Subject: 48-inch bathroom vanity for our new houses

Hello,

We fit out about 600 family bathrooms a year and want our own vanity for them: a white freestanding cabinet with drawers, a hard top, a basin and a faucet. Today's cabinets waste the space round the pipes, and their edges swell in the steam.

It belongs to the 48-inch class, so 1,219 mm wide. With everything shut it may stand out 700 mm from the wall, handles included. The worktop should be 800 to 1,000 mm above the floor, and our floors are up to 8 mm out of level. The top should look like a solid slab at least 50 mm thick, and wipe clean straight into the basin. The whole thing should weigh under 130 kg, as two fitters carry it upstairs in parts.

We need at least four drawers. Each takes 25 kg and opens far enough to reach the back. Gaps round the fronts should stay under 4 mm, and nothing may bind in a damp week. Towels need an open, airy place that holds 20 kg. People lean on the top, so allow for 90 kg anywhere on it. Children will open every full drawer at once, and the cabinet must not tip.

The houses are already piped. The waste is 32 mm, near the middle, 457 to 610 mm above the floor. The faucet's inlets must be G1/2. Wall studs stand 406 mm apart, but not always in the same place behind the vanity. Owners must be able to change the faucet for any other of the common three-hole pattern, with 35 mm holes and the outer two 203 mm apart.

Your price to us should be under $1,500, faucet included. I know you are a cabinet shop with two people on assembly and no stone or metal work. We won't pay for special tooling.

Regards,
Purchasing, house fit-out

# The design

## What the bathroom asks

I design for rather more than the brief's loads: 300 N for each full drawer, 1,000 N on the top and 250 N on the towel shelf. The worst case for the whole cabinet is all drawers out and full. The worst case for the room is the waste pipe, which may arrive anywhere from 457 to 610 mm high, just where the drawers want to be.

## Sharing the width with a basin

The legs are 50 mm square, which leaves 1,116 mm between them. Three equal bays with 15 mm stiles would be 362 mm wide, too narrow for a bowl 452 mm wide. I make the middle bay 468 mm and the side bays 309 mm.

Two rows of openings, each 158 mm high, give six. The basin reaches down to 695 mm and the upper openings start at 645 mm, so the upper middle one gets a fixed front. The other five hold drawers.

| Question | Option | Result |
|---|---|---|
| Lower middle opening | Plain box ending ahead of the pipe | About 300 mm long; needs its own sides and slides |
| | **U-shaped box, 400 mm long** | About 14% more floor; same sides and slides as the other four |
| Thick-looking top | Solid quartz composite, 61 mm | 0.589 m² × 0.061 m × 2,400 kg/m³ = 86 kg; the vanity would pass 160 kg |
| | **20 mm slab with mitred edge strips** | 33 kg |
| Tipping | Interlock, one drawer at a time | Works, but adds a mechanism to every drawer |
| | **Screws into the studs** | Two screws to a stud and two rows of holes |
| Frame joints | Mortise and tenon | Shaped ends on every rail |
| | **Dowels** | Square-sawn ends, bored in a jig |

The price settles the last row and helps to settle the second.

## Getting past the pipes

The boxes end 420 mm behind the legs' fronts, and the rear rails start at 586 mm. That leaves 166 mm for stops and hoses. The back and floor are open 400 mm wide, and the back is open up to 757 mm, above the highest waste.

The drain drops 228 mm from the wall. The middle drawer's notch is 140 mm wide and opens rearward, so the drawer slides away from the pipe. When it is shut, the 32 mm tailpiece has 54 mm on each side and 101 mm ahead.

## Drawers that open fully

Undermount slides 400 mm long give 400 mm of travel. They are rated at 34 kg a pair; 25 kg of contents and about 4 kg of drawer make 29 kg. They hide under the bottom and close softly.

Slides on both faces of a 15 mm partition would drive 12 mm of screw into it from each side, and the screws would meet. The two hands therefore use alternate holes of a 32 mm grid.

Fronts are set into the frame with 2 mm gaps. Across its 154 mm height, maple moves about 154 × 0.0035 × 4 = 2.2 mm for a 4% change in moisture. The 4 mm of total gap takes that up. The screws pass through 8 mm holes in the box, so each front can be set 2 mm each way.

## Carrying the stone

Stretchers and packings 42 mm high stand on the frame and carry the slab. The 61 mm edge strips drop over them and stop 1 mm above the case, so no weight reaches the mitres.

The fields beside the basin span 267 mm. With 1,000 N in the middle of a strip as wide as its span, M = 1,000 × 0.267 / 4 = 67 Nm. At 20 mm thick that gives 3.8 MPa, about half of what ordinary marble stands. The trade wants about five times in hand, as veins are weak. 
The stone behind the basin is worse off, as it reaches 114 mm from its support and has three holes in it. With 1,000 N at the basin's rear edge, 82 mm ahead of the middle hole, 1,000 × 0.082 = 82 Nm across 2 × 82 − 35 = 129 mm of stone gives 9.5 MPa, more than ordinary marble stands. The slab is therefore of quartz composite, ordered to 5 × 9.5 = 48 MPa, which the stronger kinds reach and the stone works has still to prove. The edge strips and backsplash match it. It may cost more than marble, and the top is still to be proved with that load.

The basin hangs under the slab, so water wipes straight in. The bay round its rim, 530 × 532 mm, has no supports.

## Keeping it upright

With a drawer out, its load lies about 205 mm ahead of the front feet. Five drawers give 5 × 300 × 0.205 = 308 Nm. I estimate that the vanity's own weight holds back about 220 Nm, so it would tip if left free.

The wall screws sit 770 and 790 mm up. Even without the help of its own weight they pull only 308 / 0.77 = 400 N together. The upper rear rail has holes every inch, except near the middle, beside the partitions and at its ends, so that at least one meets a stud wherever the studs lie. In some positions it is only one, and a single screw would then carry the whole pull. The holes therefore stand in two rows, 20 mm apart: every stud they meet takes two screws, which pull about 200 N each at worst.

## Towels and floor

Twelve maple slats, 50 × 18 mm with 40 mm gaps, let towels dry. With 250 N on one slat, 250 × 0.544 / 4 = 34 Nm gives 12.6 MPa, which is low for maple. Even if one long shelf rail, 30 × 50 mm, took it all, 250 × 1.116 / 4 = 70 Nm would give about 6 MPa. M8 feet move a corner 1.25 mm a turn.

## Who makes what, and from what

At 600 a year, jigs and router programs pay; moulds do not.

| Pieces | Material | Process | What it asks of the shape |
|---|---|---|---|
| Legs, rails, stiles, dividers, bearers, ledgers, stretchers | Maple, white paint | Sawn, jig-bored; grooves routed | Plain sections, 1 mm eased edges |
| Slats | Maple, white paint | Sawn, tenons routed | 9 mm tenons |
| Fronts | Maple, white paint | Routed, drilled | Blind pilot holes |
| Cleats that hold the fixed front | Maple, white paint | Sawn, jig-bored | Plain blocks |
| Side and back panels, floor, partitions | Plywood, painted | Nested on the router | Panels and floor rebated to 7 mm tongues, as sheets vary |
| Drawer walls | Pine, varnished | Sawn; sides, fronts and backs routed flat | Half-blind dovetails with round roots |
| Notch and cross walls | Pine, varnished | Sawn, jig-bored | Square ends |
| Drawer bottoms | Plywood, varnished | Routed | 6 mm lip |
| Packings | Pine, varnished | Sawn | Plain bar |

**Bought:** the stone top and backsplash, finished by a stone works; basin, faucet, drain, slides, pulls, feet, dowels and screws.

## Putting it together with two people

1. Paint the pieces, with glue faces masked.
2. Glue small groups: two ends, the slatted shelf, and the middle carcass.
3. Close both ends on the carcass and the shelf.
4. Add ledgers, stretchers, packings, feet, slides and the fixed front.
5. Fit the basin and faucet to the top.
6. On site, level the case, screw it to the wall, bed the top and set the backsplash.
7. Assemble the drawers, clip them in and set their fronts.

## Check against the brief

| Target | Verdict |
|---|---|
| 1,219 mm wide | Met |
| Under 700 mm deep | Met: 631 mm over the pulls |
| Worktop at 800 to 1,000 mm | Met: 895 mm, or 885 to 905 mm with the feet |
| Floor 8 mm out | Met: each foot screws in by 10 mm |
| Edge at least 50 mm | Met: 61 mm |
| Wipes into the basin | Met |
| Under 130 kg | Estimated at 112 kg; to be weighed |
| Four drawers, opening fully | Met: five, with 400 mm of travel |
| 25 kg a drawer | Within the slides' rating; boxes to be tested |
| Gaps under 4 mm, no binding | 2 mm as set; a damp week is to be tested, as the box swells as well as the front |
| Towels, 20 kg | Met by calculation |
| 90 kg anywhere on the top | Met by calculation only for the stone beside and behind the basin: 9.5 MPa at worst, ordered to 48 MPa. The front rails' sag between the legs, which also bends the stone ahead of the basin, has to be worked out before release. The top, the frame under it and the basin bay are to be tested |
| No tipping | Only when screwed to the wall; to be tested |
| Waste, G1/2 inlets, faucet pattern | Inlets and pattern met. The tailpiece is shortened for a high waste; the trap's fit at 610 mm, only 37 mm under the drain's pivot, has to be drawn with a chosen trap, then tested |
| Steam | Paint and varnish, no fibreboard; to be tested |
| $1,500 | Not costed: the bought parts need quotes and our hours a count before release. Our jigs must fit within the price, as you pay for no special tooling. Served by dowels, pine boxes, the thin slab, bought hardware and shared drawer parts |

Weak spots that stay open until you have answered on them:

- With a low waste, the trap's bend hangs below the case, in view above the towels.
- The top is 610 mm deep, so a common 559 mm (22 in) replacement top won't fit.

design.py (build123d, millimetres) builds the pieces and their assembly, and ends with product, the parts list, where each made piece names the folder of its shop programs. Its other words: bodies: what moves as one, the first standing still; joins: how the copies of a body hold; joints: a tree, each at 0 in the pose drawn; holds_by: the pair that keeps a setting, or hand, or load; stops: copies that meet at the end of a range; loops: pins that close a linkage; followers: pushed along until they touch; order: each copy with the way it comes from, and how far; show: about six seconds of the product at work; stands: false if it is held, hung or bolted down; mounted: what a wall, door or bench holds; along: threaded on before the wire is fixed; carries: the load of its use; yearly: how many are made in a year; spec: the ratings, loads, sizes and flows of such a product. Part 1 of 2:

FILE: design.py
"""48-inch bathroom vanity: dowelled case, five drawers, quartz composite top, undermount basin and widespread faucet."""
from math import atan, degrees, radians, tan

from build123d import *


# Case. The fronts of the legs lie at y = 0.
CASE_W, CASE_D, CASE_TOP = 1216, 608, 833
LEG, LEG_FOOT = 50, 15
REVEAL, EASE = 2, 1
FRAME_H, STILE, DIVIDER_H = 30, 15, 18
MID_BAY, BAY_H = 468, 158
RAIL_T, RAIL_H, BEARER_H = 22, 76, 50  # side and rear rails, slide bearers
PLY, REBATE, TONGUE_T = 9, 8, 7  # sheets vary, so the panels' edges are rebated to an exact tongue
GROOVE, TONGUE, PLAY = 6, 5.5, 0.2  # a groove's depth, how far its tongue enters, their play
DOWEL, PEG, DOWEL_L, DOWEL_HOLE = 8, 6, 40, 22  # two dowels to a joint; pegs are the thin ones
FRAME_PITCH, SHELF_PITCH, RAIL_PITCH, PARTITION_PITCH = 20, 24, 32, 200  # between a joint's dowels
REAR_SCREWS, LEDGER_SCREWS = (0, 20), (-200, 0, 200)  # from the middle of a rear rail and of a ledger
WALL_STUDS, WALL_DOWN = 406.4, (5, 25)  # studs at the standard 16 inches; the two rows of holes for them lie below the rail's middle
WALL_HOLES = [s * k * WALL_STUDS / 16 for s in (-1, 1) for k in (*range(4, 9), *range(11, 21))]  # every inch, but in the middle and beside the partitions
PIPE_BAY, TRAP_ROOM = 400, 32  # back and floor are open for the stops, and for a 32 mm P-trap to a waste 457 to 610 high
CLEAT_W, CLEAT_L = 36, 140  # they hold the false front
SHELF_TOP, SHELF_T, SHELF_H = 163, 30, 50
SLATS, SLAT_PITCH, SLAT_W, SLAT_T, SLAT_R = 12, 90, 50, 18, 2.5
TENON_T, TENON_L, MORTISE_L = 9, 13, 14  # the slats' joints
PAD_D, PAD_H = 24, 4
STUD_L, FOOT_PITCH, INSERT_D, INSERT_L, INSERT_FLANGE = 40, 1.25, 11, 16, 1  # the feet's M8 studs and inserts

SPAN_X, SPAN_Y, FRAME_D = CASE_W - 2 * LEG, CASE_D - 2 * LEG, LEG - 2 * REVEAL
SIDE_BAY = (SPAN_X - MID_BAY) / 2 - STILE
LEG_X, STILE_X, BAY_X, MID_Y = (CASE_W - LEG) / 2, (MID_BAY + STILE) / 2, (SPAN_X - SIDE_BAY) / 2, CASE_D / 2
UPPER_SILL = CASE_TOP - FRAME_H - BAY_H
LOWER_SILL = UPPER_SILL - DIVIDER_H - BAY_H
TOP_RAIL_Z, DIVIDER_Z, FLOOR_Z = CASE_TOP - FRAME_H / 2, UPPER_SILL - DIVIDER_H / 2, LOWER_SILL - FRAME_H / 2
UPPER_Z, LOWER_Z, SHELF_Z = CASE_TOP - RAIL_H / 2, LOWER_SILL - FRAME_H + RAIL_H / 2, SHELF_TOP - SHELF_H / 2
RAIL_IN, SHELF_IN = REVEAL + RAIL_T / 2, REVEAL + SHELF_T / 2  # from a leg's outer face to a rail's middle
REAR_IN = RAIL_T / 2  # the rear rails lie flush with the legs and bear on the wall
SIDE_X, REAR_Y, BEARER_X = CASE_W / 2 - RAIL_IN, CASE_D - REAR_IN, (SPAN_X + RAIL_T) / 2
INSIDE_FRONT, INSIDE_REAR = LEG - REVEAL, REAR_Y - RAIL_T / 2
STILE_L, PANEL_H = 2 * BAY_H + DIVIDER_H, UPPER_Z - LOWER_Z - RAIL_H + 2 * TONGUE
BACK_L, PEG_END = (SPAN_X - PIPE_BAY) / 2, (DOWEL_L - STILE) / 2  # each half of the back; a peg's length in a divider
BACK_X, INSIDE_Y, INSIDE_D = (PIPE_BAY + BACK_L) / 2, (INSIDE_FRONT + INSIDE_REAR) / 2, INSIDE_REAR - INSIDE_FRONT
FEET = [(x, y) for y in (LEG / 2, CASE_D - LEG / 2) for x in (-LEG_X, LEG_X)]
SLAT_L = CASE_D - 2 * (REVEAL + SHELF_T)  # between the shoulders

# Drawers
FRONT_T, FRONT_R, GAP = 18, 1.5, 2
BOX_L, BOX_H, WALL, BOX_LIFT, BOX_SIDE_GAP = 400, 96, 15, 23, 5.5
BOTTOM_T, BOTTOM_LIP, RECESS = 12, 6, 13  # the runners lie in the recess under the rebated bottom
TAIL_W, TAIL_L, TAIL_ANGLE, TAIL_PITCH, TAILS = 14, 10, 14, 28, 3  # half-blind dovetails
TAIL_T, TAIL_ROOT, SOCKET_CHAMFER = 8, 1.6, 2  # the tails are routed lying flat; the sockets' chamfer clears their round roots
NOTCH_W, NOTCH_L, NOTCH_PEG = 140, 172, 10
UPPER_OUT, LOWER_OUT, STROKE = 210, 362, 400
RUNNER_IN, RUNNER_W, RUNNER_H, RUNNER_ROOM = 34, 24, 20, 3  # its middle from the bay's wall, its section, the room beside it
SLIDE_START, SLIDE_T, HOOK_Z, STOP_TAB = 16, 2, 8, 10
SLIDE_SCREWS, SLIDE_SCREW_Z = (-160, -96, 64, 128), 10  # on the 32 mm grid; the other hand takes the holes between, so that no two screws meet
CLIP_T, CATCH_Y, CLIP_HOLES = 11, 52, ((28, 32), (50, 32))  # locking clips, from the runner's middle and the box's front
FRONT_SCREW_IN, FRONT_SCREW_ROWS = 55, (-8, 24)  # from the bay's wall and the front's middle
FRONT_HOLE = 8  # oversize in the box, so that a front can be set 2 each way in its opening
PULL_L, PULL_H, PULL_OUT, PULL_BAR, PULL_POST, PULL_PITCH = 148, 13, 25, 6, 22, 128
PULL_THREAD, WASHER_T = 14, 2  # thick, wide washers bridge those holes under the pulls' screws

FRONT_Z, BOX_FLOOR = BAY_H / 2 - BOX_LIFT, RECESS + BOTTOM_T  # above the box's lower edge
BOX_GROOVE, NOTCH_H = BOX_FLOOR - BOTTOM_LIP / 2, BOX_H - BOX_FLOOR
TAIL_ROWS = [BOX_GROOVE + k * TAIL_PITCH for k in range(TAILS)]  # the lowest tail covers the groove
TAIL_SLOPE = tan(radians(TAIL_ANGLE))
TAIL_NECK = TAIL_W - 2 * TAIL_L * TAIL_SLOPE
SLIDE_HOLES = [s * y for s in (-1, 1) for y in SLIDE_SCREWS]
BEARER_ROWS = [sill + BOX_LIFT + RECESS + SLIDE_SCREW_Z for sill in (LOWER_SILL, UPPER_SILL)]

# Top and plumbing
TOP_W, TOP_D, SLAB_T, EDGE_H, SPLASH_H, STONE_R = 1219, 610, 20, 61, 108, 1.5
PACK_W, PACK_H, PACK_SPAN = 28, 42, 530  # stretchers and packings carry the slab and keep its weight off the mitres
CUTOUT_W, CUTOUT_D, CUTOUT_R, BASIN_Y = 448, 346, 15, 293
BOWL = ((0, 452, 350, 18), (50, 378, 338, 26), (100, 252, 318, 34), (130, 130, 280, 42))  # depth, width, length, corner
CHINA, RIM_W, RIM_T, BASIN_H, SEAT = 10, 22, 14, 180, 138  # wall, rim, height, depth of the drain's seat
SINK_CLIP_X, SINK_CLIP_Y, SINK_CLIP_T = 180, 215, 4
TAP_Y, TAP_PITCH, TAP_HOLE, REACH = 548, 203, 35, 130  # 8-inch widespread faucet, centred on the basin
BELL_H, HUB_Z, COLLAR_Z, HEAD_Z, KNOB_Z = 56, 75, 97, 108, 130  # above the deck
SHANK, SHANK_DOWN, BODY, INLET_DOWN, ROD_DOWN, THUMB_Z = 32, 44, 30, 89, 150, 9  # under the deck; the nuts pass over the plain bodies
G_HALF, G_PITCH, WATERWAY, DISC_PORT = 20.955, 1.814, 7, 5  # G1/2 pipe thread of the inlets, passages
PORT, PORT_L, PORT_Z, PORT_FACE, PORT_CORD = 10, 6, -57, 12.5, 1.5  # M10 x 1 hose ports in milled flats, each with an O-ring
HOSE_D, HOSE_BEND, HOSE_LOOP, FERRULE = 11, 30, 70, 20  # 300 mm hoses: their least bend radius, the loop's width, the stiff ends
DRAIN_Y, PIVOT_BACK, PIVOT_DOWN, STOPPER_LIFT, KNOB_LIFT = 380, 28, 90, 5.5, 32  # the knob has stroke to spare once the stopper seats
FLANGE_DOWN, TAILPIECE_DOWN = 68, 280  # below the drain's seat; the plumber shortens the tailpiece for a high waste
GASKET, SEAT_GASKET, SEAL_BORE, SEAL_CORD, SQUEEZED = 5, 2, 44, 2, 0.8  # rubber seals, and their share of thickness as fitted

TOP_Y, UNDER_Z = CASE_D - TOP_D / 2, CASE_TOP + PACK_H
DECK_Z, SEAT_Z = UNDER_Z + SLAB_T, UNDER_Z - SEAT
PIVOT = (0, DRAIN_Y + PIVOT_BACK, SEAT_Z - PIVOT_DOWN)
TAPS = (-TAP_PITCH / 2, 0, TAP_PITCH / 2)
HOSE_ENDS, PORT_SEAT = (PORT_FACE, TAP_PITCH / 2 + PORT_FACE), PORT_FACE - SQUEEZED * PORT_CORD
ROD_SWING = degrees(atan(KNOB_LIFT / (TAP_Y - PIVOT[1])))

X, Y, Z = Vector(1, 0, 0), Vector(0, 1, 0), Vector(0, 0, 1)
BOTH = (-1, 1)
ON, UNDER = (Align.CENTER, Align.CENTER, Align.MIN), (Align.CENTER, Align.CENTER, Align.MAX)


# ---- Features that many pieces share

def pair(middle, across, pitch):
    return [Vector(middle) + across * s * pitch / 2 for s in BOTH]


def along(spot, way):
    """The place of a round piece whose z points that way."""
    return Plane(spot, z_dir=way).location


def upright(spot, facing):
    """The place of a flat piece stood on edge: its y points up, its z the way it faces."""
    return Plane(spot, x_dir=Z.cross(facing), z_dir=facing).location


def drill(spots, way, d, depth):
    with Locations(*[along(spot, way) for spot in spots]):
        Cylinder(d / 2, depth, align=ON, mode=Mode.SUBTRACT)


def countersink(spots, facing):
    """Clearance holes for 4 mm wood screws."""
    with Locations(*[along(spot, facing) for spot in spots]):
        CounterSinkHole(2.25, 4, counter_sink_angle=90)


def groove(middle, run, facing, length, tongue=TONGUE_T):
    with BuildSketch(Plane(middle, x_dir=run, z_dir=facing)) as slot:
        SlotCenterToCenter(length, tongue + PLAY)
    extrude(slot.sketch, GROOVE, dir=-facing, mode=Mode.SUBTRACT)


def bar(length, wide, high, ease=EASE):
    """Planed stock along x, with eased edges."""
    with BuildPart() as part:
        with BuildSketch(Plane.YZ):
            RectangleRounded(wide, high, ease)
        extrude(amount=length / 2, both=True)
    return part.part


def rail(length, wide, high, pitch, dowel=DOWEL, depth=DOWEL_HOLE):
    """A bar with two dowel holes in each end."""
    with BuildPart() as part:
        add(bar(length, wide, high))
        for s in BOTH:
            drill(pair(X * s * length / 2, Y if wide > high else Z, pitch), X * -s, dowel, depth)
    return part.part


def panel(length, width):
    """Plywood, rebated all round from below; z = 0 is the middle of its tongue."""
    with BuildPart() as part:
        Box(length, width, TONGUE_T)
        with Locations(Z * TONGUE_T / 2):
            Box(length - 2 * REBATE, width - 2 * REBATE, PLY, align=UNDER)
    return part.part


def turned(*outline):
    """A solid about z from corners (r, z); a list of points is a curve that runs on from the point before it."""
    with BuildPart() as part:
        with BuildSketch(Plane.XZ):
            with BuildLine():
                last = outline[0]
                for step in (*outline[1:], outline[0]):
                    last = (Spline(last, *step) if isinstance(step, list) else Line(last, step)) @ 1
            make_face()
        revolve(axis=Axis.Z)
    return part.part


# ---- Case

def leg():
    """What all four legs share. The inner faces look along +x and +y, and z = 0 is the floor."""
    face, side = LEG / 2, RAIL_IN - LEG / 2
    with BuildPart() as part:
        with BuildSketch(Plane.XY.offset(LEG_FOOT)):
            RectangleRounded(LEG, LEG, EASE)
        extrude(amount=CASE_TOP - LEG_FOOT)
        groove((side, face, DIVIDER_Z), Z, Y, PANEL_H)
        for z in (LOWER_Z, UPPER_Z):
            drill(pair((side, face, z), Z, RAIL_PITCH), -Y, DOWEL, DOWEL_HOLE)
        for x, z in [(0, SHELF_Z), *[(LEG_X - BEARER_X, z) for z in BEARER_ROWS]]:
            drill(pair((x, face, z), Z, SHELF_PITCH), -Y, DOWEL, DOWEL_HOLE)
        drill(pair((face, SHELF_IN - face, SHELF_Z), Z, SHELF_PITCH), -X, DOWEL, DOWEL_HOLE)
        drill([Z * LEG_FOOT], Z, INSERT_D, STUD_L + 4)  # for the foot's insert and stud
    return part.part


def make_front_left_leg():
    with BuildPart() as part:
        add(leg())
        for z in (FLOOR_Z, TOP_RAIL_Z):
            drill(pair((LEG / 2, 0, z), Y, FRAME_PITCH), -X, DOWEL, DOWEL_HOLE)
        drill(pair((LEG / 2, 0, DIVIDER_Z), Y, FRAME_PITCH), -X, PEG, DOWEL_L - PEG_END + 0.5)
    return part.part


def make_rear_right_leg():
    with BuildPart() as part:
        add(leg())
        groove((LEG / 2, REAR_IN - LEG / 2, DIVIDER_Z), Z, X, PANEL_H)
        for z in (LOWER_Z, UPPER_Z):
            drill(pair((LEG / 2, REAR_IN - LEG / 2, z), Z, RAIL_PITCH), -X, DOWEL, DOWEL_HOLE)
    return part.part


def make_front_right_leg():
    return mirror(make_front_left_leg(), Plane.YZ)


def make_rear_left_leg():
    return mirror(make_rear_right_leg(), Plane.YZ)


def make_top_rail():
    with BuildPart() as part:
        add(rail(SPAN_X, FRAME_D, FRAME_H, FRAME_PITCH))
        for s in BOTH:
            drill(pair((s * STILE_X, 0, FRAME_H / 2), Y, FRAME_PITCH), -Z, PEG, DOWEL_HOLE)
    return part.part


def make_bottom_rail():
    with BuildPart() as part:
        add(make_top_rail())
        groove(Y * FRAME_D / 2, X, Y, SPAN_X)
    return part.part


def make_stile():
    with BuildPart() as part:
        add(rail(STILE_L, FRAME_D, STILE, FRAME_PITCH, PEG))
        drill(pair(Z * STILE / 2, Y, FRAME_PITCH), -Z, PEG, STILE)
        drill(pair(Y * FRAME_D / 2, X, PARTITION_PITCH), -Y, PEG, DOWEL_HOLE)
    return part.part


def divider(bay):
    """Its shallow holes centre the pegs that pass through a stile."""
    return rail(bay, FRAME_D - 2 * REVEAL, DIVIDER_H, FRAME_PITCH, PEG, PEG_END + 0.5)


def make_side_divider():
    return divider(SIDE_BAY)


def make_middle_divider():
    return divider(MID_BAY)


def panel_rail(length, floor, wide=RAIL_T):
    """A side or rear rail, grooved for its panel at y = 0; the lower ones also take the floor."""
    with BuildPart() as part:
        with Locations(Y * (RAIL_T - wide) / 2):
            add(bar(length, wide, RAIL_H))
        for s in BOTH:
            drill(pair(X * s * length / 2, Z, RAIL_PITCH), X * -s, DOWEL, DOWEL_HOLE)
        groove(Z * RAIL_H / 2, X, Z, length)
        if floor:
            groove((0, -RAIL_T / 2, FLOOR_Z - LOWER_Z), X, -Y, length)
    return part.part


def make_upper_side_rail():
    """As wide as the front frame, so that the end packing stands on it."""
    return panel_rail(SPAN_Y, floor=False, wide=FRAME_D)


def make_lower_side_rail():
    return panel_rail(SPAN_Y, floor=True)


def make_upper_rear_rail():
    """The installer drives the wall screws through those holes of both rows that lie on studs."""
    with BuildPart() as part:
        add(panel_rail(SPAN_X, floor=False))
        countersink([(s * STILE_X, RAIL_T / 2, z) for s in BOTH for z in REAR_SCREWS], Y)
        drill([(x, RAIL_T / 2, z) for x in WALL_HOLES for z in WALL_DOWN], -Y, 5.5, RAIL_T)
    return part.part


def make_lower_rear_rail():
    """It runs from a leg to just past the partition. Both ends are bored alike, so that it serves on either side."""
    with BuildPart() as part:
        add(panel_rail(BACK_L, floor=True))
        countersink([(s * (BACK_X - STILE_X), RAIL_T / 2, z) for s in BOTH for z in REAR_SCREWS], Y)
    return part.part


def make_slide_bearer():
    """Drilled through, so that it serves on either side."""
    middle = REVEAL + FRONT_T + SLIDE_START + BOX_L / 2 - MID_Y
    with BuildPart() as part:
        add(rail(SPAN_Y, RAIL_T, BEARER_H, SHELF_PITCH))
        drill([(middle + y, RAIL_T / 2, 0) for y in SLIDE_HOLES], -Y, 2.8, RAIL_T)
    return part.part


def make_side_panel():
    return panel(SPAN_Y + 2 * TONGUE, PANEL_H)


def make_back_panel():
    return panel(BACK_L + TONGUE, PANEL_H)


def make_case_floor():
    """Notched round the legs, and from the back to just ahead of the drain."""
    with BuildPart() as part:
        with Locations((0, INSIDE_Y - MID_Y)):
            add(panel(2 * (SIDE_X + TONGUE) - RAIL_T, INSIDE_D + 2 * TONGUE))
        with BuildSketch():
            with GridLocations(2 * LEG_X, CASE_D - LEG, 2, 2):
                RectangleRounded(LEG + 2 * GAP, LEG + 2 * GAP, 5)
            with Locations((0, MID_Y)):
                RectangleRounded(PIPE_BAY, 2 * (CASE_D - DRAIN_Y + TRAP_ROOM), 20)
        extrude(amount=PLY, both=True, mode=Mode.SUBTRACT)
    return part.part


def make_partition():
    """x runs back from the front edge; y = 0 lies level with the dividers."""
    low, slide = FLOOR_Z + TONGUE_T / 2, REVEAL + FRONT_T + SLIDE_START + BOX_L / 2 - INSIDE_FRONT
    with BuildPart() as part:
        with Locations((INSIDE_D / 2, (CASE_TOP + low) / 2 - DIVIDER_Z)):
            Box(INSIDE_D, CASE_TOP - low, STILE)
        drill(pair((0, 0, 0), Y, PARTITION_PITCH), X, PEG, DOWEL_HOLE)
        drill([(INSIDE_D, s * (UPPER_Z - DIVIDER_Z - z), 0) for s in BOTH for z in REAR_SCREWS], -X, 2.8, 24)
        drill([(slide + y, z - DIVIDER_Z, STILE / 2) for y in SLIDE_HOLES for z in BEARER_ROWS], -Z, 2.8, STILE)
        drill([(INSIDE_D / 2 + y, TOP_RAIL_Z - DIVIDER_Z, STILE / 2) for y in LEDGER_SCREWS], -Z, 4.5, STILE)
    return part.part


def make_ledger():
    """Glued and screwed along a partition, it carries the inner packing clear of the basin's rim"""
    with BuildPart() as part:
        add(bar(INSIDE_D - GAP, FRAME_D, FRAME_H))
        drill([(x, FRAME_D / 2, 0) for x in LEDGER_SCREWS], -Y, 2.8, 27)
    return part.part


def make_packing():
    return bar(CASE_D - PACK_W - INSIDE_FRONT - GAP, PACK_W, PACK_H)


def make_stretcher():
    """One on the top rail and one on the upper rear rail; the top's edge strips drop over them and locate it."""
    return bar(TOP_W - 2 * (SLAB_T + GAP), PACK_W, PACK_H)


def make_cleat():
    with BuildPart() as part:
        Box(CLEAT_W, CLEAT_L, WALL, align=ON)
        drill([(0, y, WALL) for y in FRONT_SCREW_ROWS], -Z, FRONT_HOLE, WALL)
    return part.part


def slat_mortise():
    """Its two ears clear the tenon's square corners, and lie hidden behind the slat's shoulder."""
    ear = SLAT_R + PLAY / 2
    with BuildSketch() as outline:
        Rectangle(SLAT_W + PLAY, TENON_T + PLAY)
        fillet(outline.vertices().group_by(Axis.Y)[0], ear)
        with Locations(*pair(Y * (TENON_T + PLAY) / 2, X, SLAT_W - 2 * SLAT_R)):
            Circle(ear)
    return outline.sketch.moved(Pos(0, SHELF_H / 2 - SLAT_T + TENON_T / 2))


def make_shelf_rail():
    with BuildPart() as part:
        add(rail(SPAN_X, SHELF_T, SHELF_H, SHELF_PITCH))
        mortise = slat_mortise()
        with BuildSketch(Plane.XZ.offset(SHELF_T / 2)):
            with GridLocations(SLAT_PITCH, 0, SLATS, 1):
                add(mortise)
        extrude(amount=-MORTISE_L, mode=Mode.SUBTRACT)
    return part.part


def make_shelf_end_rail():
    return rail(SPAN_Y, FRAME_D, SHELF_H, SHELF_PITCH)


def make_slat():
    with BuildPart() as part:
        add(bar(SLAT_L + 2 * TENON_L, SLAT_W, SLAT_T, SLAT_R))
        with Locations(*pair(Z * (TENON_T - SLAT_T / 2), X, SLAT_L + TENON_L)):
            Box(TENON_L, SLAT_W, SLAT_T, align=ON, mode=Mode.SUBTRACT)
    return part.part


def make_foot():
    return turned((0, 0), (PAD_D / 2 - 1, 0), (PAD_D / 2, 1), (PAD_D / 2, PAD_H - 1), (PAD_D / 2 - 2, PAD_H),
                  (4, PAD_H), (4, PAD_H + STUD_L), (0, PAD_H + STUD_L))


def make_foot_insert():
    """Driven in; its flange carries the leg."""
    core = INSERT_D / 2 + 0.04
    return turned((4, -INSERT_FLANGE), (10, -INSERT_FLANGE), (10, 0), (core, 0), (core, INSERT_L), (4, INSERT_L))


# ---- Drawers. A wall lies with its inner face up and its lower edge on y = 0.

def box_width(bay):
    return bay - 2 * BOX_SIDE_GAP


def dovetail_socket():
    """z = 0 is its floor and x = 0 the outside of the box; the side's shoulder covers its round end."""
    with BuildPart() as part:
        with BuildSketch():
            SlotCenterToCenter(2 * TAIL_T, TAIL_W)
        extrude(amount=TAIL_L, taper=TAIL_ANGLE)
        with BuildSketch(Plane.XY.offset(TAIL_L)):
            SlotCenterToCenter(2 * TAIL_T, TAIL_NECK + 2 * SOCKET_CHAMFER)
        extrude(amount=-SOCKET_CHAMFER, taper=45)
    return part.part

def make_drawer_side():
    shoulder = BOX_L / 2 - WALL
    with BuildPart() as part:
        with BuildSketch() as outline:
            Rectangle(2 * shoulder, BOX_H, align=(Align.CENTER, Align.MIN))
            for s in BOTH:
                with Locations(*[(s * (shoulder + TAIL_L / 2), y) for y in TAIL_ROWS]):
                    Trapezoid(TAIL_W - PLAY, TAIL_L, 90 - TAIL_ANGLE, rotation=90 * s)
            fillet([v for v in outline.vertices() if abs(v.X) < shoulder + 1 and 0 < v.Y < BOX_H], TAIL_ROOT)
        extrude(amount=TAIL_T)
        with Locations((0, BOX_H / 2)):
            Box(2 * shoulder, BOX_H, WALL, align=ON)
        groove((0, BOX_GROOVE, WALL), X, Z, BOX_L, BOTTOM_LIP)
    return part.part

def end_wall(bay, back):
    width, socket = box_width(bay), dovetail_socket()
    with BuildPart() as part:
        with Locations((0, BOX_H / 2)):
            Box(width, BOX_H, WALL, align=ON)
        with Locations(*[Plane((s * width / 2, y, WALL - TAIL_L), x_dir=X * -s, z_dir=Z) for s in BOTH for y in TAIL_ROWS]):
            add(socket, mode=Mode.SUBTRACT)
        groove((0, BOX_GROOVE, WALL), X, Z, width, BOTTOM_LIP)
        if back:  # notches for the runners and holes for their hooks
            with BuildSketch():
                with GridLocations(bay - 2 * RUNNER_IN, 0, 2, 1):
                    RectangleRounded(RUNNER_W + 2 * RUNNER_ROOM, 2 * RECESS, RUNNER_ROOM)
            extrude(amount=WALL, mode=Mode.SUBTRACT)
            drill(pair(Y * (RECESS + HOOK_Z), X, bay - 2 * RUNNER_IN), Z, 6, 6)
        else:
            drill(pair((0, FRONT_Z, WALL), X, PULL_PITCH), -Z, FRONT_HOLE, WALL)
            drill([(x, FRONT_Z + y, WALL) for x, y, _ in front_screws(bay)], -Z, FRONT_HOLE, WALL)
    return part.part


def make_box_front():
    return end_wall(SIDE_BAY, back=False)


def make_box_back():
    return end_wall(SIDE_BAY, back=True)


def make_wide_box_front():
    return end_wall(MID_BAY, back=False)


def make_right_short_back():
    with BuildPart() as part:
        add(end_wall(MID_BAY, back=True))
        split(bisect_by=Plane.YZ.offset(NOTCH_W / 2 + WALL))
        drill(pair((NOTCH_W / 2 + WALL, BOX_H - NOTCH_H / 2, WALL / 2), Y, RAIL_PITCH), X, PEG, DOWEL_L - NOTCH_PEG + 2)
    return part.part


def make_left_short_back():
    return mirror(make_right_short_back(), Plane.YZ)


def make_notch_wall():
    with BuildPart() as part:
        Box(NOTCH_L, NOTCH_H, WALL)
        for s in BOTH:
            drill(pair((s * (NOTCH_L - WALL) / 2, 0, s * WALL / 2), Y, RAIL_PITCH), Z * -s, PEG, NOTCH_PEG + 0.5)
    return part.part


def make_cross_wall():
    with BuildPart() as part:
        Box(NOTCH_W, NOTCH_H, WALL)
        for s in BOTH:
            drill(pair(X * s * NOTCH_W / 2, Y, RAIL_PITCH), X * -s, PEG, DOWEL_L - NOTCH_PEG + 2)
    return part.part


def clip_screws(bay):
    return [(s * (bay / 2 - RUNNER_IN - x), y) for s in BOTH for x, y in CLIP_HOLES]


def bottom(bay):
    """z = 0 is the underside, which is rebated all round."""
    wide, long = box_width(bay) - 2 * WALL, BOX_L - 2 * WALL
    with BuildPart() as part:
        Box(wide - 1, long - 1, BOTTOM_T, align=ON)
        with Locations(Z * BOTTOM_T):
            Box(wide + 2 * TONGUE, long + 2 * TONGUE, BOTTOM_LIP, align=UNDER)
        drill([(x, y - BOX_L / 2, 0) for x, y in clip_screws(bay)], Z, 2.8, 9)
    return part.part


def make_drawer_bottom():
    return bottom(SIDE_BAY)


def make_notched_bottom():
    with BuildPart() as part:
        add(bottom(MID_BAY))
        with BuildSketch():
            with Locations((0, BOX_L / 2)):
                RectangleRounded(NOTCH_W, 2 * (NOTCH_L - WALL), 5)
        extrude(amount=BOTTOM_T, mode=Mode.SUBTRACT)
    return part.part


def front_screws(bay, inset=FRONT_SCREW_IN):
    return [(s * (bay / 2 - inset), y, 0) for s in BOTH for y in FRONT_SCREW_ROWS]


def front(bay, inset=FRONT_SCREW_IN):
    with BuildPart() as part:
        Box(bay - 2 * GAP, BAY_H - 2 * GAP, FRONT_T, align=ON)
        fillet(part.edges().group_by(Axis.Z)[-1], FRONT_R)
        drill(pair((0, 0, 0), X, PULL_PITCH), Z, 4.5, FRONT_T)
        drill(front_screws(bay, inset), Z, 2.8, 15)
    return part.part


def make_drawer_front():
    return front(SIDE_BAY)


def make_wide_drawer_front():
    return front(MID_BAY)


def make_false_front():
    return front(MID_BAY, CLEAT_W / 2)


def make_pull():
    """Tapped M4 at the standard 128 mm spacing of cabinet pulls."""
    with BuildPart() as part:
        with BuildSketch():
            RectangleRounded(PULL_L, PULL_H, 1.5)
        extrude(amount=PULL_OUT, taper=1)
        fillet(part.edges().group_by(Axis.Z)[-1], 0.8)
        with BuildSketch(Plane.XZ) as room:
            Trapezoid(PULL_L - 2 * PULL_POST, PULL_OUT - PULL_BAR, 88, align=(Align.CENTER, Align.MIN))
            fillet(room.vertices().group_by(Axis.Y)[-1], 5)
        extrude(amount=PULL_H, both=True, mode=Mode.SUBTRACT)
        drill(pair((0, 0, 0), X, PULL_PITCH), Z, 4, PULL_THREAD)
        drill(pair((0, 0, 0), X, PULL_PITCH), Z, 3.3, PULL_OUT - PULL_BAR)
    return part.part


# ---- Full-extension undermount slide. z = 0 is the underside of the drawer's bottom.

def channel(wide, high):
    """A rolled section, 1.5 thick, whose lips hook under the member inside it."""
    with BuildPart() as part:
        with BuildSketch(Plane((0, SLIDE_START, -RUNNER_H / 2), x_dir=X, z_dir=-Y)):
            Rectangle(wide, high)
            Rectangle(wide - 3, high - 3, mode=Mode.SUBTRACT)
            Rectangle(4, high, align=(Align.CENTER, Align.MAX), mode=Mode.SUBTRACT)
        extrude(amount=-BOX_L)
    return part.part


def make_slide_rail():
    """x = 0 is the bay's wall."""
    foot, low = -RUNNER_H - 6, (Align.MIN, Align.MIN)
    with BuildPart() as part:
        with BuildSketch(Plane.XZ):
            with Locations((0, foot)):
                Rectangle(SLIDE_T, SLIDE_SCREW_Z + 12 - foot, align=low)
                Rectangle(RUNNER_IN, SLIDE_T, align=low)
            with Locations((RUNNER_IN, -RUNNER_H / 2)):
                Rectangle(SLIDE_T, -foot - RUNNER_H / 2, align=(Align.CENTER, Align.MAX))
                Rectangle(RUNNER_W - 6.2, RUNNER_H - 6.2)
        extrude(amount=BOX_L / 2, both=True)
        with Locations(*pair((RUNNER_IN, 0, -RUNNER_H / 2), X, RUNNER_W - 6.2)):  # tracks for the middle's stop tabs
            Box(4, STROKE / 2 + STOP_TAB, 7, mode=Mode.SUBTRACT)
        countersink([(SLIDE_T, y, SLIDE_SCREW_Z) for y in SLIDE_HOLES], X)
    return part.part


def make_slide_middle():
    with BuildPart() as part:
        add(channel(RUNNER_W - 3.1, RUNNER_H - 3.1))
        with Locations(*pair((0, SLIDE_START + BOX_L / 2 + STROKE / 4, -RUNNER_H / 2), X, RUNNER_W - 7)):
            Box(2.5, STOP_TAB, 6)
        with Locations(Y * (BOX_L - STROKE / 4)):  # track for the runner's stop tab
            Box(7, STROKE / 2 + STOP_TAB, RUNNER_H, mode=Mode.SUBTRACT)
    return part.part


def make_slide_runner():
    with BuildPart() as part:
        add(channel(RUNNER_W, RUNNER_H))
        with Locations(Y * BOX_L):
            Box(6, STOP_TAB, 3, align=UNDER)
        with Locations((0, BOX_L + SLIDE_T / 2, 0)):  # the rear hook
            Box(12, SLIDE_T, HOOK_Z + 5, align=ON)
        with Locations(along((0, BOX_L, HOOK_Z), -Y)):
            Box(4, 4, 5, align=ON)
        with Locations(*pair((0, CATCH_Y + 5, -CLIP_T / 2 - 1), X, RUNNER_W)):  # windows for the clip's barb
            Box(4, 10, CLIP_T - 3, mode=Mode.SUBTRACT)
    return part.part


def make_left_clip():
    """A sprung arm whose barb snaps into the runner's window; a finger on its bent tip frees the box."""
    side = RUNNER_W / 2 + 0.1
    with BuildPart() as part:
        with BuildSketch(Plane((side, WALL, 0))):
            Polygon((0, 0), (48, 0), (48, 26), (6, 30), (6, 6), (2.5, 6), (2.5, 47), (16, 64), (14, 65.5), (0, 48), align=None)
        extrude(amount=-CLIP_T)
        with BuildSketch(Plane((side, CATCH_Y, -3))):
            Polygon((0, 0), (0, 8), (-1.5, 0), align=None)
        extrude(amount=4 - CLIP_T)
        countersink([(x, y, -CLIP_T) for x, y in CLIP_HOLES], -Z)
    return part.part


def make_right_clip():
    return mirror(make_left_clip(), Plane.YZ)


# ---- Quartz composite top. It comes from a stone works, cut, polished and with its edge strips bonded on.

def make_slab():
    """z = 0 is the deck. The front and both ends are mitred to take the edge strips."""
    mitre = [(SLAB_T, -SLAB_T), (EASE, -EASE), (2 * EASE, 0)]  # inward from the edge, up
    with BuildPart() as part:
        with BuildSketch(Plane.XZ):
            Polygon(*[(TOP_W / 2 - u, z) for u, z in mitre], *[(u - TOP_W / 2, z) for u, z in mitre[::-1]], align=None)
        extrude(amount=TOP_D / 2, both=True)
        with BuildSketch(Plane.YZ):
            Polygon((TOP_D / 2, -SLAB_T), (TOP_D / 2, 0), *[(u - TOP_D / 2, z) for u, z in mitre[::-1]], align=None)
        extrude(amount=TOP_W / 2, both=True, mode=Mode.INTERSECT)
        with BuildSketch():
            with Locations((0, BASIN_Y - TOP_Y)):
                RectangleRounded(CUTOUT_W, CUTOUT_D, CUTOUT_R)
        extrude(amount=-SLAB_T, mode=Mode.SUBTRACT)
        fillet(part.faces().sort_by(Axis.Z)[-1].inner_wires()[0].edges(), STONE_R)
        drill([(x, TAP_Y - TOP_Y, 0) for x in TAPS], -Z, TAP_HOLE, SLAB_T)
    return part.part


STRIP = [(0, -EDGE_H + EASE), (EASE, -EDGE_H), (SLAB_T, -EDGE_H), (SLAB_T, -SLAB_T), (EASE, -EASE), (0, -2 * EASE)]


def edge_strip(length, mitred):
    """Along x, with its outer face on y = 0; the ends named in mitred meet another strip."""
    with BuildPart() as part:
        with BuildSketch(Plane.YZ):
            Polygon(*STRIP, align=None)
        extrude(amount=length / 2, both=True)
        for s in mitred:
            split(bisect_by=Plane(X * s * length / 2, z_dir=(-s, -1, 0)))
    return part.part


def make_front_strip():
    return edge_strip(TOP_W, BOTH)


def make_left_strip():
    return edge_strip(TOP_D, [1])


def make_right_strip():
    return edge_strip(TOP_D, [-1])


def make_backsplash():
    return bar(TOP_W, SLAB_T, SPLASH_H, STONE_R)


# ---- Basin and pop-up drain

def bowl(wall):
    """The room of the bowl, grown by a wall; its floor falls to the drain."""
    with BuildPart() as part:
        for depth, wide, long, corner in BOWL:
            with BuildSketch(Plane.XY.offset(-depth * (1 + wall / SEAT))):
                RectangleRounded(wide + 2 * wall, long + 2 * wall, corner + wall)
        loft()
        with BuildSketch(Plane.XY.offset(-depth * (1 + wall / SEAT))):
            RectangleRounded(wide + 2 * wall, long + 2 * wall, corner + wall)
        with BuildSketch(Plane((0, DRAIN_Y - BASIN_Y, 2 - SEAT - wall))):
            RectangleRounded(70, 70, 30)
        loft()
    return part.part


def make_basin():
    """z = 0 is the ground face of the rim. The overflow runs down the front wall to the drain."""
    drain, top, low = DRAIN_Y - BASIN_Y, -BOWL[0][2] / 2, -BOWL[-1][2] / 2
    with BuildPart() as part:
        add(bowl(CHINA))
        with BuildSketch():
            RectangleRounded(BOWL[0][1] + 2 * RIM_W, BOWL[0][2] + 2 * RIM_W, 25)
        extrude(amount=-RIM_T)
        with BuildSketch(Plane.YZ):
            Polygon((top - 28, -RIM_T), (low - 34, 6 - BASIN_H), (drain, 6 - BASIN_H), (drain, -RIM_T), align=None)
        extrude(amount=22, both=True)
        with Locations((0, drain, -BASIN_H)):
            Cylinder(33, BASIN_H - SEAT, align=ON)
        add(bowl(0), mode=Mode.SUBTRACT)
        with BuildSketch(Plane.YZ):
            with BuildLine():
                Polyline((top + 15, -35), (top - 14, -35), (low - 25, -SEAT - 23), (drain, -SEAT - 23))
                offset(amount=5)
            make_face()
        extrude(amount=12, both=True, mode=Mode.SUBTRACT)
        drill([(0, drain, -SEAT - SQUEEZED * SEAT_GASKET)], Z, 66, 8)
        drill([(0, drain, -SEAT - 17)], -Z, 54, 12)  # the overflow reaches the drain's ports whichever way they face
        drill([(0, drain, -SEAT)], -Z, 42, BASIN_H)
    return part.part


def make_clip_post():
    return turned((0, 0), (12, 0), (12, -2), (3, -2), (3, -32), (0, -32))


def make_basin_clip():
    """Its toe bears on the basin's rim and its heel on the slab."""
    low = -RIM_T - SINK_CLIP_T
    with BuildPart() as part:
        with BuildSketch(Plane.YZ):
            Polygon((-28, low), (18, low), (18, 0), (18 - SINK_CLIP_T, 0), (18 - SINK_CLIP_T, -RIM_T), (-28, -RIM_T), align=None)
        extrude(amount=15, both=True)
        drill([Z * low], Z, 6.6, SINK_CLIP_T)
    return part.part


def make_drain_flange():
    """z = 0 is the basin's seat, as for the drain's other pieces."""
    with BuildPart() as part:
        add(turned((17, 2), (30, 2), (32, 0), (20, 0), (20, -FLANGE_DOWN), (17, -FLANGE_DOWN)))
        drill([(0, -20, -23)], Y, 14, 40)
    return part.part


def make_seat_gasket():
    return washer(40, 62, SEAT_GASKET)


def make_drain_gasket():
    """Its cone wedges between the basin's hole and the flange's thread."""
    return turned((20, 3), (20.5, 3), (21.2, 0), (31, 0), (31, -GASKET), (20, -GASKET))


def flange_nut(thread, flange):
    with BuildPart() as part:
        Cylinder(flange / 2, 2, align=UNDER)
        with BuildSketch():
            RegularPolygon(thread / 2 + 3, 6, major_radius=False)
        extrude(amount=-9)
        drill([(0, 0, 0)], -Z, thread, 9)
    return part.part


def make_drain_nut():
    return flange_nut(40, 62)


def make_body_gasket():
    """It seals the flange's end against the shoulder in the drain body."""
    return washer(33, 40, SEAT_GASKET)


def make_drain_body():
    """Ends in a 1-1/4 inch (32 mm) tailpiece."""
    shoulder = -FLANGE_DOWN - SQUEEZED * SEAT_GASKET
    with BuildPart() as part:
        with Locations(along((0, 0, -PIVOT_DOWN), Y)):
            Cylinder(12, PIVOT_BACK + 6, align=ON)
        with BuildSketch(Plane((0, PIVOT_BACK + 6, -PIVOT_DOWN), x_dir=X, z_dir=-Y)):
            RegularPolygon(13.5, 6, major_radius=False)
        extrude(amount=10)
        add(turned((0, shoulder), (20, shoulder), (20, -58), (23, -58), (23, -73), (16, -77), (16, -TAILPIECE_DOWN), (0, -TAILPIECE_DOWN)))
        drill([(0, 0, 0)], -Z, 30, TAILPIECE_DOWN)
        drill([(0, 0, -PIVOT_DOWN)], Y, 12, 2 * PIVOT_BACK)
        with Locations((0, PIVOT_BACK, -PIVOT_DOWN)):
            Sphere(8.05, rotation=(90, 0, 0), mode=Mode.SUBTRACT)
    return part.part


def make_ball_rod():
    with BuildPart() as part:
        Sphere(8)
        with Locations(Z * -(PIVOT_BACK + 8)):
            Cylinder(2.5, TAP_Y - DRAIN_Y + 26, align=ON)
    return part.part


def make_stopper():
    """Its fins guide it in the flange, and the ball rod lifts its tip."""
    cap, tip = 2 + STOPPER_LIFT, 2.5 - PIVOT_DOWN
    with BuildPart() as part:
        add(turned((0, tip), (0.5, tip), (3, tip + 5), (3, cap), (20, cap), (20, cap + 2), [(11, cap + 4.5), (0, cap + 5.5)]))
        with Locations(Z * -5):
            with PolarLocations(0, 2, 45, 180):
                Box(33.7, 2, 45, align=UNDER)
    return part.part


def make_lift_strap():
    """A thumb screw clamps its fork on the lift rod, whose end lies at z = 0; the ball rod passes through its eye."""
    eye = PIVOT[2] - DECK_Z + ROD_DOWN
    with BuildPart() as part:
        Box(14, 2, 8 - eye, align=UNDER)
        add(turned((0, -3), (7, -3), (7, 16), (2, 16), (2, 0), (0, 0)))
        Box(4, 7, 16, align=(Align.CENTER, Align.MAX, Align.MIN), mode=Mode.SUBTRACT)
        drill([Z * THUMB_Z], X, 4, 7)
        drill([(0, -1, eye)], Y, 5.8, 2)
    return part.part


def make_thumb_screw():
    return turned((0, 0), (2, 0), (2, 10), (8, 10), (8, 13.5), (0, 13.5))


# ---- Faucet. z = 0 is the deck.

def o_ring(bore, cord):
    with BuildPart() as part:
        Torus((bore + cord) / 2, cord / 2)
    return part.part


def hose_port(s):
    """A flat on the plain body, for the hose's collar, with a recess for its O-ring and a tapped hole."""
    with Locations(along((s * PORT_FACE, 0, PORT_Z), X * s)):
        Box(20, 20, BODY, align=ON, mode=Mode.SUBTRACT)
        Cylinder(PORT / 2 + PORT_CORD + 0.4, PORT_FACE - PORT_SEAT, align=UNDER, mode=Mode.SUBTRACT)
        Cylinder(PORT / 2, PORT_L + 0.5, align=UNDER, mode=Mode.SUBTRACT)


def seal_groove():
    """Under each base, for the O-ring that keeps splashes out of the deck's hole."""
    with Locations(Z * SQUEEZED * SEAL_CORD):
        add(washer(SEAL_BORE - 0.6, SEAL_BORE + 2 * SEAL_CORD + 0.6, SQUEEZED * SEAL_CORD), mode=Mode.SUBTRACT)


def make_spout():
    with BuildPart() as part:
        add(turned((0, -70), (BODY / 2, -70), (BODY / 2, -SHANK_DOWN), (SHANK / 2, -SHANK_DOWN), (SHANK / 2, 0), (30, 0), (30, 3),
                   [(28.5, 7), (25, 9)], [(25, 13), (22, 16)], [(21.5, 20), (19, 23)], [(18.5, 40), (15.5, 70), (14, 94)],
                   [(19.5, HEAD_Z), (16, 119), (8, 127)], (7, KNOB_Z), (0, KNOB_Z)))
        with BuildLine(Plane.YZ) as neck:
            FilletPolyline((-7, HEAD_Z), (-REACH, 138), (-REACH, COLLAR_Z - 5), radius=34)
        for radius, mode in ((11.5, Mode.ADD), (WATERWAY / 2, Mode.SUBTRACT)):
            with BuildSketch(Plane(neck.line @ 0, x_dir=X, z_dir=neck.line % 0)):
                Circle(radius)
            sweep(path=neck.line, mode=mode)
        with Locations((0, -REACH, COLLAR_Z)):  # the aerator's collar
            add(turned((6, 0), (12.5, 0), (13.5, -1), (13.5, -10), [(15.5, -13), (15, -17)], (11, -18), (11, -21), (6, -21)))
        add(turned((3, -SHANK_DOWN), (9, -SHANK_DOWN), (9, HEAD_Z + 7), (3, HEAD_Z + 7)), mode=Mode.SUBTRACT)
        with BuildSketch(Plane.XY.offset(PORT_Z - PORT)):  # hot and cold mix round the lift rod's tube
            SlotOverall(BODY - 6, 2 * (PORT_FACE - PORT_L), rotation=90)
            Circle(3, mode=Mode.SUBTRACT)
        extrude(amount=3 * PORT, mode=Mode.SUBTRACT)
        seal_groove()
        drill([Z * KNOB_Z], -Z, 4.2, 2 * KNOB_Z)
        for s in BOTH:
            hose_port(s)
    return part.part


def make_lift_rod():
    knob = [(4.5, 2), (6, 6), (11, 9)], [(10, 12), (5, 15.5), (3.5, 17)], [(2.5, 19.5), (0, 20.5)]
    return turned((0, -ROD_DOWN), (2, -ROD_DOWN), (2, KNOB_Z), (6, KNOB_Z), *[[(r, KNOB_Z + z) for r, z in curve] for curve in knob])


def make_valve():
    """Bell, shank and G1/2 male inlet; its outlet looks along +x, away from the spout."""
    with BuildPart() as part:
        add(turned((6, -INLET_DOWN), (G_HALF / 2, -INLET_DOWN), (G_HALF / 2, -72), (BODY / 2, -72), (BODY / 2, -SHANK_DOWN),
                   (SHANK / 2, -SHANK_DOWN), (SHANK / 2, 0), (26.5, 0), (26.5, 3), [(25.5, 6), (23, 7.5)], (22, 7.5), [(22, 11), (19.5, 14)], (18, 14),
                   [(17.5, 17), (15.5, 22)], [(15.5, 34), (12, 47), (7.5, BELL_H)], (4.05, BELL_H), (4.05, -40), (5.05, -40), (5.05, -66), (6, -66)))
        seal_groove()
        hose_port(1)
        drill([Z * PORT_Z], X, DISC_PORT, PORT_FACE)
    return part.part


def make_lever():
    with BuildPart() as part:
        add(turned((0, -50), (3.5, -50), (3.5, -66), (5, -66), (5, -40.1), (4, -40.1), (4, BELL_H), (7.5, BELL_H),
                   [(9, BELL_H + 3), (6.5, BELL_H + 6)], [(5.5, BELL_H + 9), (6, HUB_Z - 5)], (0, HUB_Z - 5)))
        drill([(0, -6, PORT_Z)], Y, DISC_PORT, 12)
        drill([(0, -4, BELL_H + 7)], -Y, 5, 6)  # the socket of the handle's set screw
        with Locations(Z * HUB_Z):
            Sphere(10, rotation=(0, 0, 90))
        with Locations(along(Z * HUB_Z, X)):
            add(turned((0, -27), [(3, -25.5), (4, -23.5)], [(8.5, -21), (7.5, -18)], [(4.5, -15), (4.5, -7)], (4.5, 7), [(4.5, 12), (6, 18)],
                       [(7.5, 20), (6, 22)], [(7, 28), (9, 41), (6.5, 56), (0, 65)]))
    return part.part


def make_faucet_nut():
    return flange_nut(SHANK, 48)


def make_coupling_nut():
    """Draws the site's supply pipe against a G1/2 inlet."""
    with BuildPart() as part:
        with BuildSketch():
            RegularPolygon(12, 6, major_radius=False)
        extrude(amount=8, both=True)
        drill([Z * 8], -Z, G_HALF, 14)
        drill([Z * 8], -Z, 13, 16)
    return part.part


def hose_end():
    """A swivel end: z = 0 is its collar, which squeezes the O-ring."""
    with BuildPart() as part:
        add(turned((0, -PORT_L), (PORT / 2, -PORT_L), (PORT / 2, 0), (8, 0), (8, 2), (6.5, 2), (6.5, FERRULE), (0, FERRULE)))
        with BuildSketch(Plane.XY.offset(2)):
            RegularPolygon(7, 6, major_radius=False)
        extrude(amount=5)
        drill([Z * FERRULE], -Z, WATERWAY, FERRULE + PORT_L)
    return part.part

def make_link_hose():
    """It loops from the spout (x = 0) round the front of the valve to its outlet."""
    near, far = [x + FERRULE for x in HOSE_ENDS]
    lead, end = HOSE_BEND + 2, hose_end()
    with BuildPart() as part:
        with BuildLine() as loop:
            FilletPolyline((near, 0), (near + lead, 0), (near + lead, HOSE_LOOP), (far + lead, HOSE_LOOP), (far + lead, 0), (far, 0), radius=HOSE_BEND)
        with BuildSketch(Plane.YZ.offset(near)):
            Circle(HOSE_D / 2)
            Circle(WATERWAY / 2, mode=Mode.SUBTRACT)
        sweep(path=loop.line)
        with Locations(*[along(X * x, X) for x in HOSE_ENDS]):
            add(end)
    return part.part


# ---- Fasteners

def dowel(d):
    end = DOWEL_L / 2
    return turned((0, -end), (d / 2 - 1, -end), (d / 2 - 0.03, 1 - end), (d / 2 - 0.03, end - 1), (d / 2 - 1, end), (0, end))


def wood_screw(length):
    return turned((0, 0), (4, 0), (2, -2), (2, 4.8 - length), (0.15, -length), (0, -length))

def washer_screw(d, length):
    """A wood screw with a washer head."""
    return turned((0, 3), (d - 1, 3), (d, 1.2), (7.5, 1), (7.5, 0), (d / 2, 0), (d / 2, 1.2 * d - length), (0.15, -length), (0, -length))


def pan_screw(length):
    return turned((0, 3.1), (2.5, 3.1), (4, 1.4), (4, 0), (2, 0), (2, -length), (0, -length))


def washer(bore, outside, thick):
    return turned((bore / 2, 0), (outside / 2, 0), (outside / 2, -thick), (bore / 2, -thick))


def make_wing_nut():
    with BuildPart() as part:
        Cone(6, 4.8, 7.8, align=ON)
        with BuildSketch(Plane.XZ):
            Polygon((4, 2), (15, 11), (15, 15.6), (9, 15.6), (4, 7.8), align=None)
            mirror(about=Plane.YZ)
        extrude(amount=1.2, both=True)
        drill([(0, 0, 0)], Z, 6, 8)
    return part.part


# ---- Where the pieces go

def drawer_at(x, sill, out):
    """The middle of the box's lower front edge."""
    return Vector(x, REVEAL + FRONT_T - out, sill + BOX_LIFT)


DRAWERS = {  # middle of the bay, its width, its sill, how far the drawer stands open
    "upper left": (-BAY_X, SIDE_BAY, UPPER_SILL, UPPER_OUT), "upper right": (BAY_X, SIDE_BAY, UPPER_SILL, UPPER_OUT),
    "lower left": (-BAY_X, SIDE_BAY, LOWER_SILL, LOWER_OUT), "lower right": (BAY_X, SIDE_BAY, LOWER_SILL, LOWER_OUT),
    "centre": (0, MID_BAY, LOWER_SILL, LOWER_OUT)}
NOTCH = drawer_at(0, LOWER_SILL, LOWER_OUT) + (0, BOX_L - NOTCH_L / 2, BOX_H - NOTCH_H / 2)


def dowel_joints():
    """Each dowel and peg, by kind: its middle, its axis, and the copies on it in order along that axis."""
    front_legs, rear_legs = ("Front left leg-1", "Front right leg-1"), ("Rear left leg-1", "Rear right leg-1")
    thick, thin = [], []
    for k, s in enumerate(BOTH):
        n = k + 1
        for name, legs, y, z, across, pitch in (
                ("Top rail-1", front_legs, LEG / 2, TOP_RAIL_Z, Y, FRAME_PITCH), ("Bottom rail-1", front_legs, LEG / 2, FLOOR_Z, Y, FRAME_PITCH),
                ("Upper rear rail-1", rear_legs, REAR_Y, UPPER_Z, Z, RAIL_PITCH), (f"Lower rear rail-{n}", rear_legs, REAR_Y, LOWER_Z, Z, RAIL_PITCH),
                ("Shelf rail-1", front_legs, SHELF_IN, SHELF_Z, Z, SHELF_PITCH), ("Shelf rail-2", rear_legs, CASE_D - SHELF_IN, SHELF_Z, Z, SHELF_PITCH)):
            thick.append(((s * SPAN_X / 2, y, z), X, across, pitch, (legs[k], name)[::-s]))
        for name, x, z, pitch in (
                (f"Upper side rail-{n}", SIDE_X, UPPER_Z, RAIL_PITCH), (f"Lower side rail-{n}", SIDE_X, LOWER_Z, RAIL_PITCH),
                (f"Slide bearer-{2 * n - 1}", BEARER_X, BEARER_ROWS[0], SHELF_PITCH), (f"Slide bearer-{2 * n}", BEARER_X, BEARER_ROWS[1], SHELF_PITCH),
                (f"Shelf end rail-{n}", LEG_X, SHELF_Z, SHELF_PITCH)):
            thick += [((s * x, LEG, z), Y, Z, pitch, (front_legs[k], name)), ((s * x, CASE_D - LEG, z), Y, Z, pitch, (name, rear_legs[k]))]
        stile, divider, wall = f"Stile-{n}", f"Side divider-{n}", f"Notch wall-{n}"
        deep, end = DOWEL_L / 2 - NOTCH_PEG, (NOTCH_L - WALL) / 2
        thin += [((s * (SPAN_X + STILE) / 2, LEG / 2, DIVIDER_Z), X, Y, FRAME_PITCH, (front_legs[k], divider)[::-s]),
                 ((s * STILE_X, LEG / 2, DIVIDER_Z), X, Y, FRAME_PITCH, (divider, stile, "Middle divider-1")[::-s]),
                 ((s * STILE_X, LEG / 2, LOWER_SILL), Z, Y, FRAME_PITCH, ("Bottom rail-1", stile)),
                 ((s * STILE_X, LEG / 2, LOWER_SILL + STILE_L), Z, Y, FRAME_PITCH, (stile, "Top rail-1")),
                 ((s * STILE_X, INSIDE_FRONT, DIVIDER_Z), Y, Z, PARTITION_PITCH, (stile, f"Partition-{n}")),
                 (NOTCH + (s * (NOTCH_W / 2 - deep), -end, 0), X * s, Z, RAIL_PITCH, ("Cross wall-1", wall)),
                 (NOTCH + (s * (NOTCH_W / 2 + WALL + deep), end, 0), X * s, Z, RAIL_PITCH, (wall, ("Left short back-1", "Right short back-1")[k]))]
    return {kind: [(spot, axis, copies) for middle, axis, across, pitch, copies in joints for spot in pair(middle, across, pitch)]
            for kind, joints in (("Dowel", thick), ("Peg", thin))}


DOWELS = dowel_joints()

if __name__ == "__main__":
    boxes = [(Location(drawer_at(x, sill, out)), bay) for x, bay, sill, out in DRAWERS.values()]
    plain, centre, false = [box for box, _ in boxes[:4]], boxes[4][0], Location(drawer_at(0, UPPER_SILL, 0))
    slides = [(drawer_at(x + s * (bay / 2 - RUNNER_IN), sill, 0) + Z * RECESS, s, out) for x, bay, sill, out in DRAWERS.values() for s in BOTH]
    rails = [Location(spot + (s * RUNNER_IN, SLIDE_START + BOX_L / 2, 0), (0, 0, 90 + 90 * s)) for spot, s, _ in slides]
    clips = [Location((x, BASIN_Y + s * SINK_CLIP_Y, UNDER_Z), (0, 0, 90 - 90 * s)) for s in BOTH for x in (-SINK_CLIP_X, SINK_CLIP_X)]
    valves = [Location((s * TAP_PITCH / 2, TAP_Y, DECK_Z), (0, 0, 90 - 90 * s)) for s in BOTH]
    hoses = [Plane((0, TAP_Y, DECK_Z + PORT_Z), x_dir=X * s, z_dir=(Y - Z) * s).location for s in BOTH]
    on_front, on_back, seat = upright(Z * FRONT_Z, -Y), upright(Y * BOX_L, -Y), Location((0, DRAIN_Y, SEAT_Z))
    thick_dowel, thin_dowel, slat, side, pull = dowel(DOWEL), dowel(PEG), make_slat(), make_drawer_side(), make_pull()
    slide_rail, slide_middle, slide_runner = make_slide_rail(), make_slide_middle(), make_slide_runner()
    screw, front_screw = {length: wood_screw(length) for length in (14, 20, 45)}, washer_screw(4, 30)
    assembly = Compound(children=[
        Location((-LEG_X, LEG / 2, 0)) * make_front_left_leg(),  # Front left leg-1
        Location((LEG_X, LEG / 2, 0)) * make_front_right_leg(),  # Front right leg-1
        Location((-LEG_X, CASE_D - LEG / 2, 0), (0, 0, 180)) * make_rear_left_leg(),  # Rear left leg-1
        Location((LEG_X, CASE_D - LEG / 2, 0), (0, 0, 180)) * make_rear_right_leg(),  # Rear right leg-1
        Location((0, LEG / 2, TOP_RAIL_Z), (0, 180, 0)) * make_top_rail(),  # Top rail-1
        Location((0, LEG / 2, FLOOR_Z)) * make_bottom_rail(),  # Bottom rail-1
        *[Location((0, y - PACK_W / 2, CASE_TOP + PACK_H / 2)) * make_stretcher() for y in (INSIDE_FRONT, CASE_D)],  # Stretcher
        *[Location((s * STILE_X, LEG / 2, DIVIDER_Z), (0, 90, 0)) * make_stile() for s in BOTH],  # Stile
        *[Location((s * BAY_X, LEG / 2, DIVIDER_Z)) * make_side_divider() for s in BOTH],  # Side divider
        Location((0, LEG / 2, DIVIDER_Z)) * make_middle_divider(),  # Middle divider-1
        *[Location((s * SIDE_X, MID_Y, UPPER_Z), (0, 180, 90 * s)) * make_upper_side_rail() for s in BOTH],  # Upper side rail
        *[Location((s * SIDE_X, MID_Y, LOWER_Z), (0, 0, -90 * s)) * make_lower_side_rail() for s in BOTH],  # Lower side rail
        *[upright((s * SIDE_X, MID_Y, DIVIDER_Z), X * s) * make_side_panel() for s in BOTH],  # Side panel
        *[Location((s * BEARER_X, MID_Y, z), (0, 0, 90)) * make_slide_bearer() for s in BOTH for z in BEARER_ROWS],  # Slide bearer
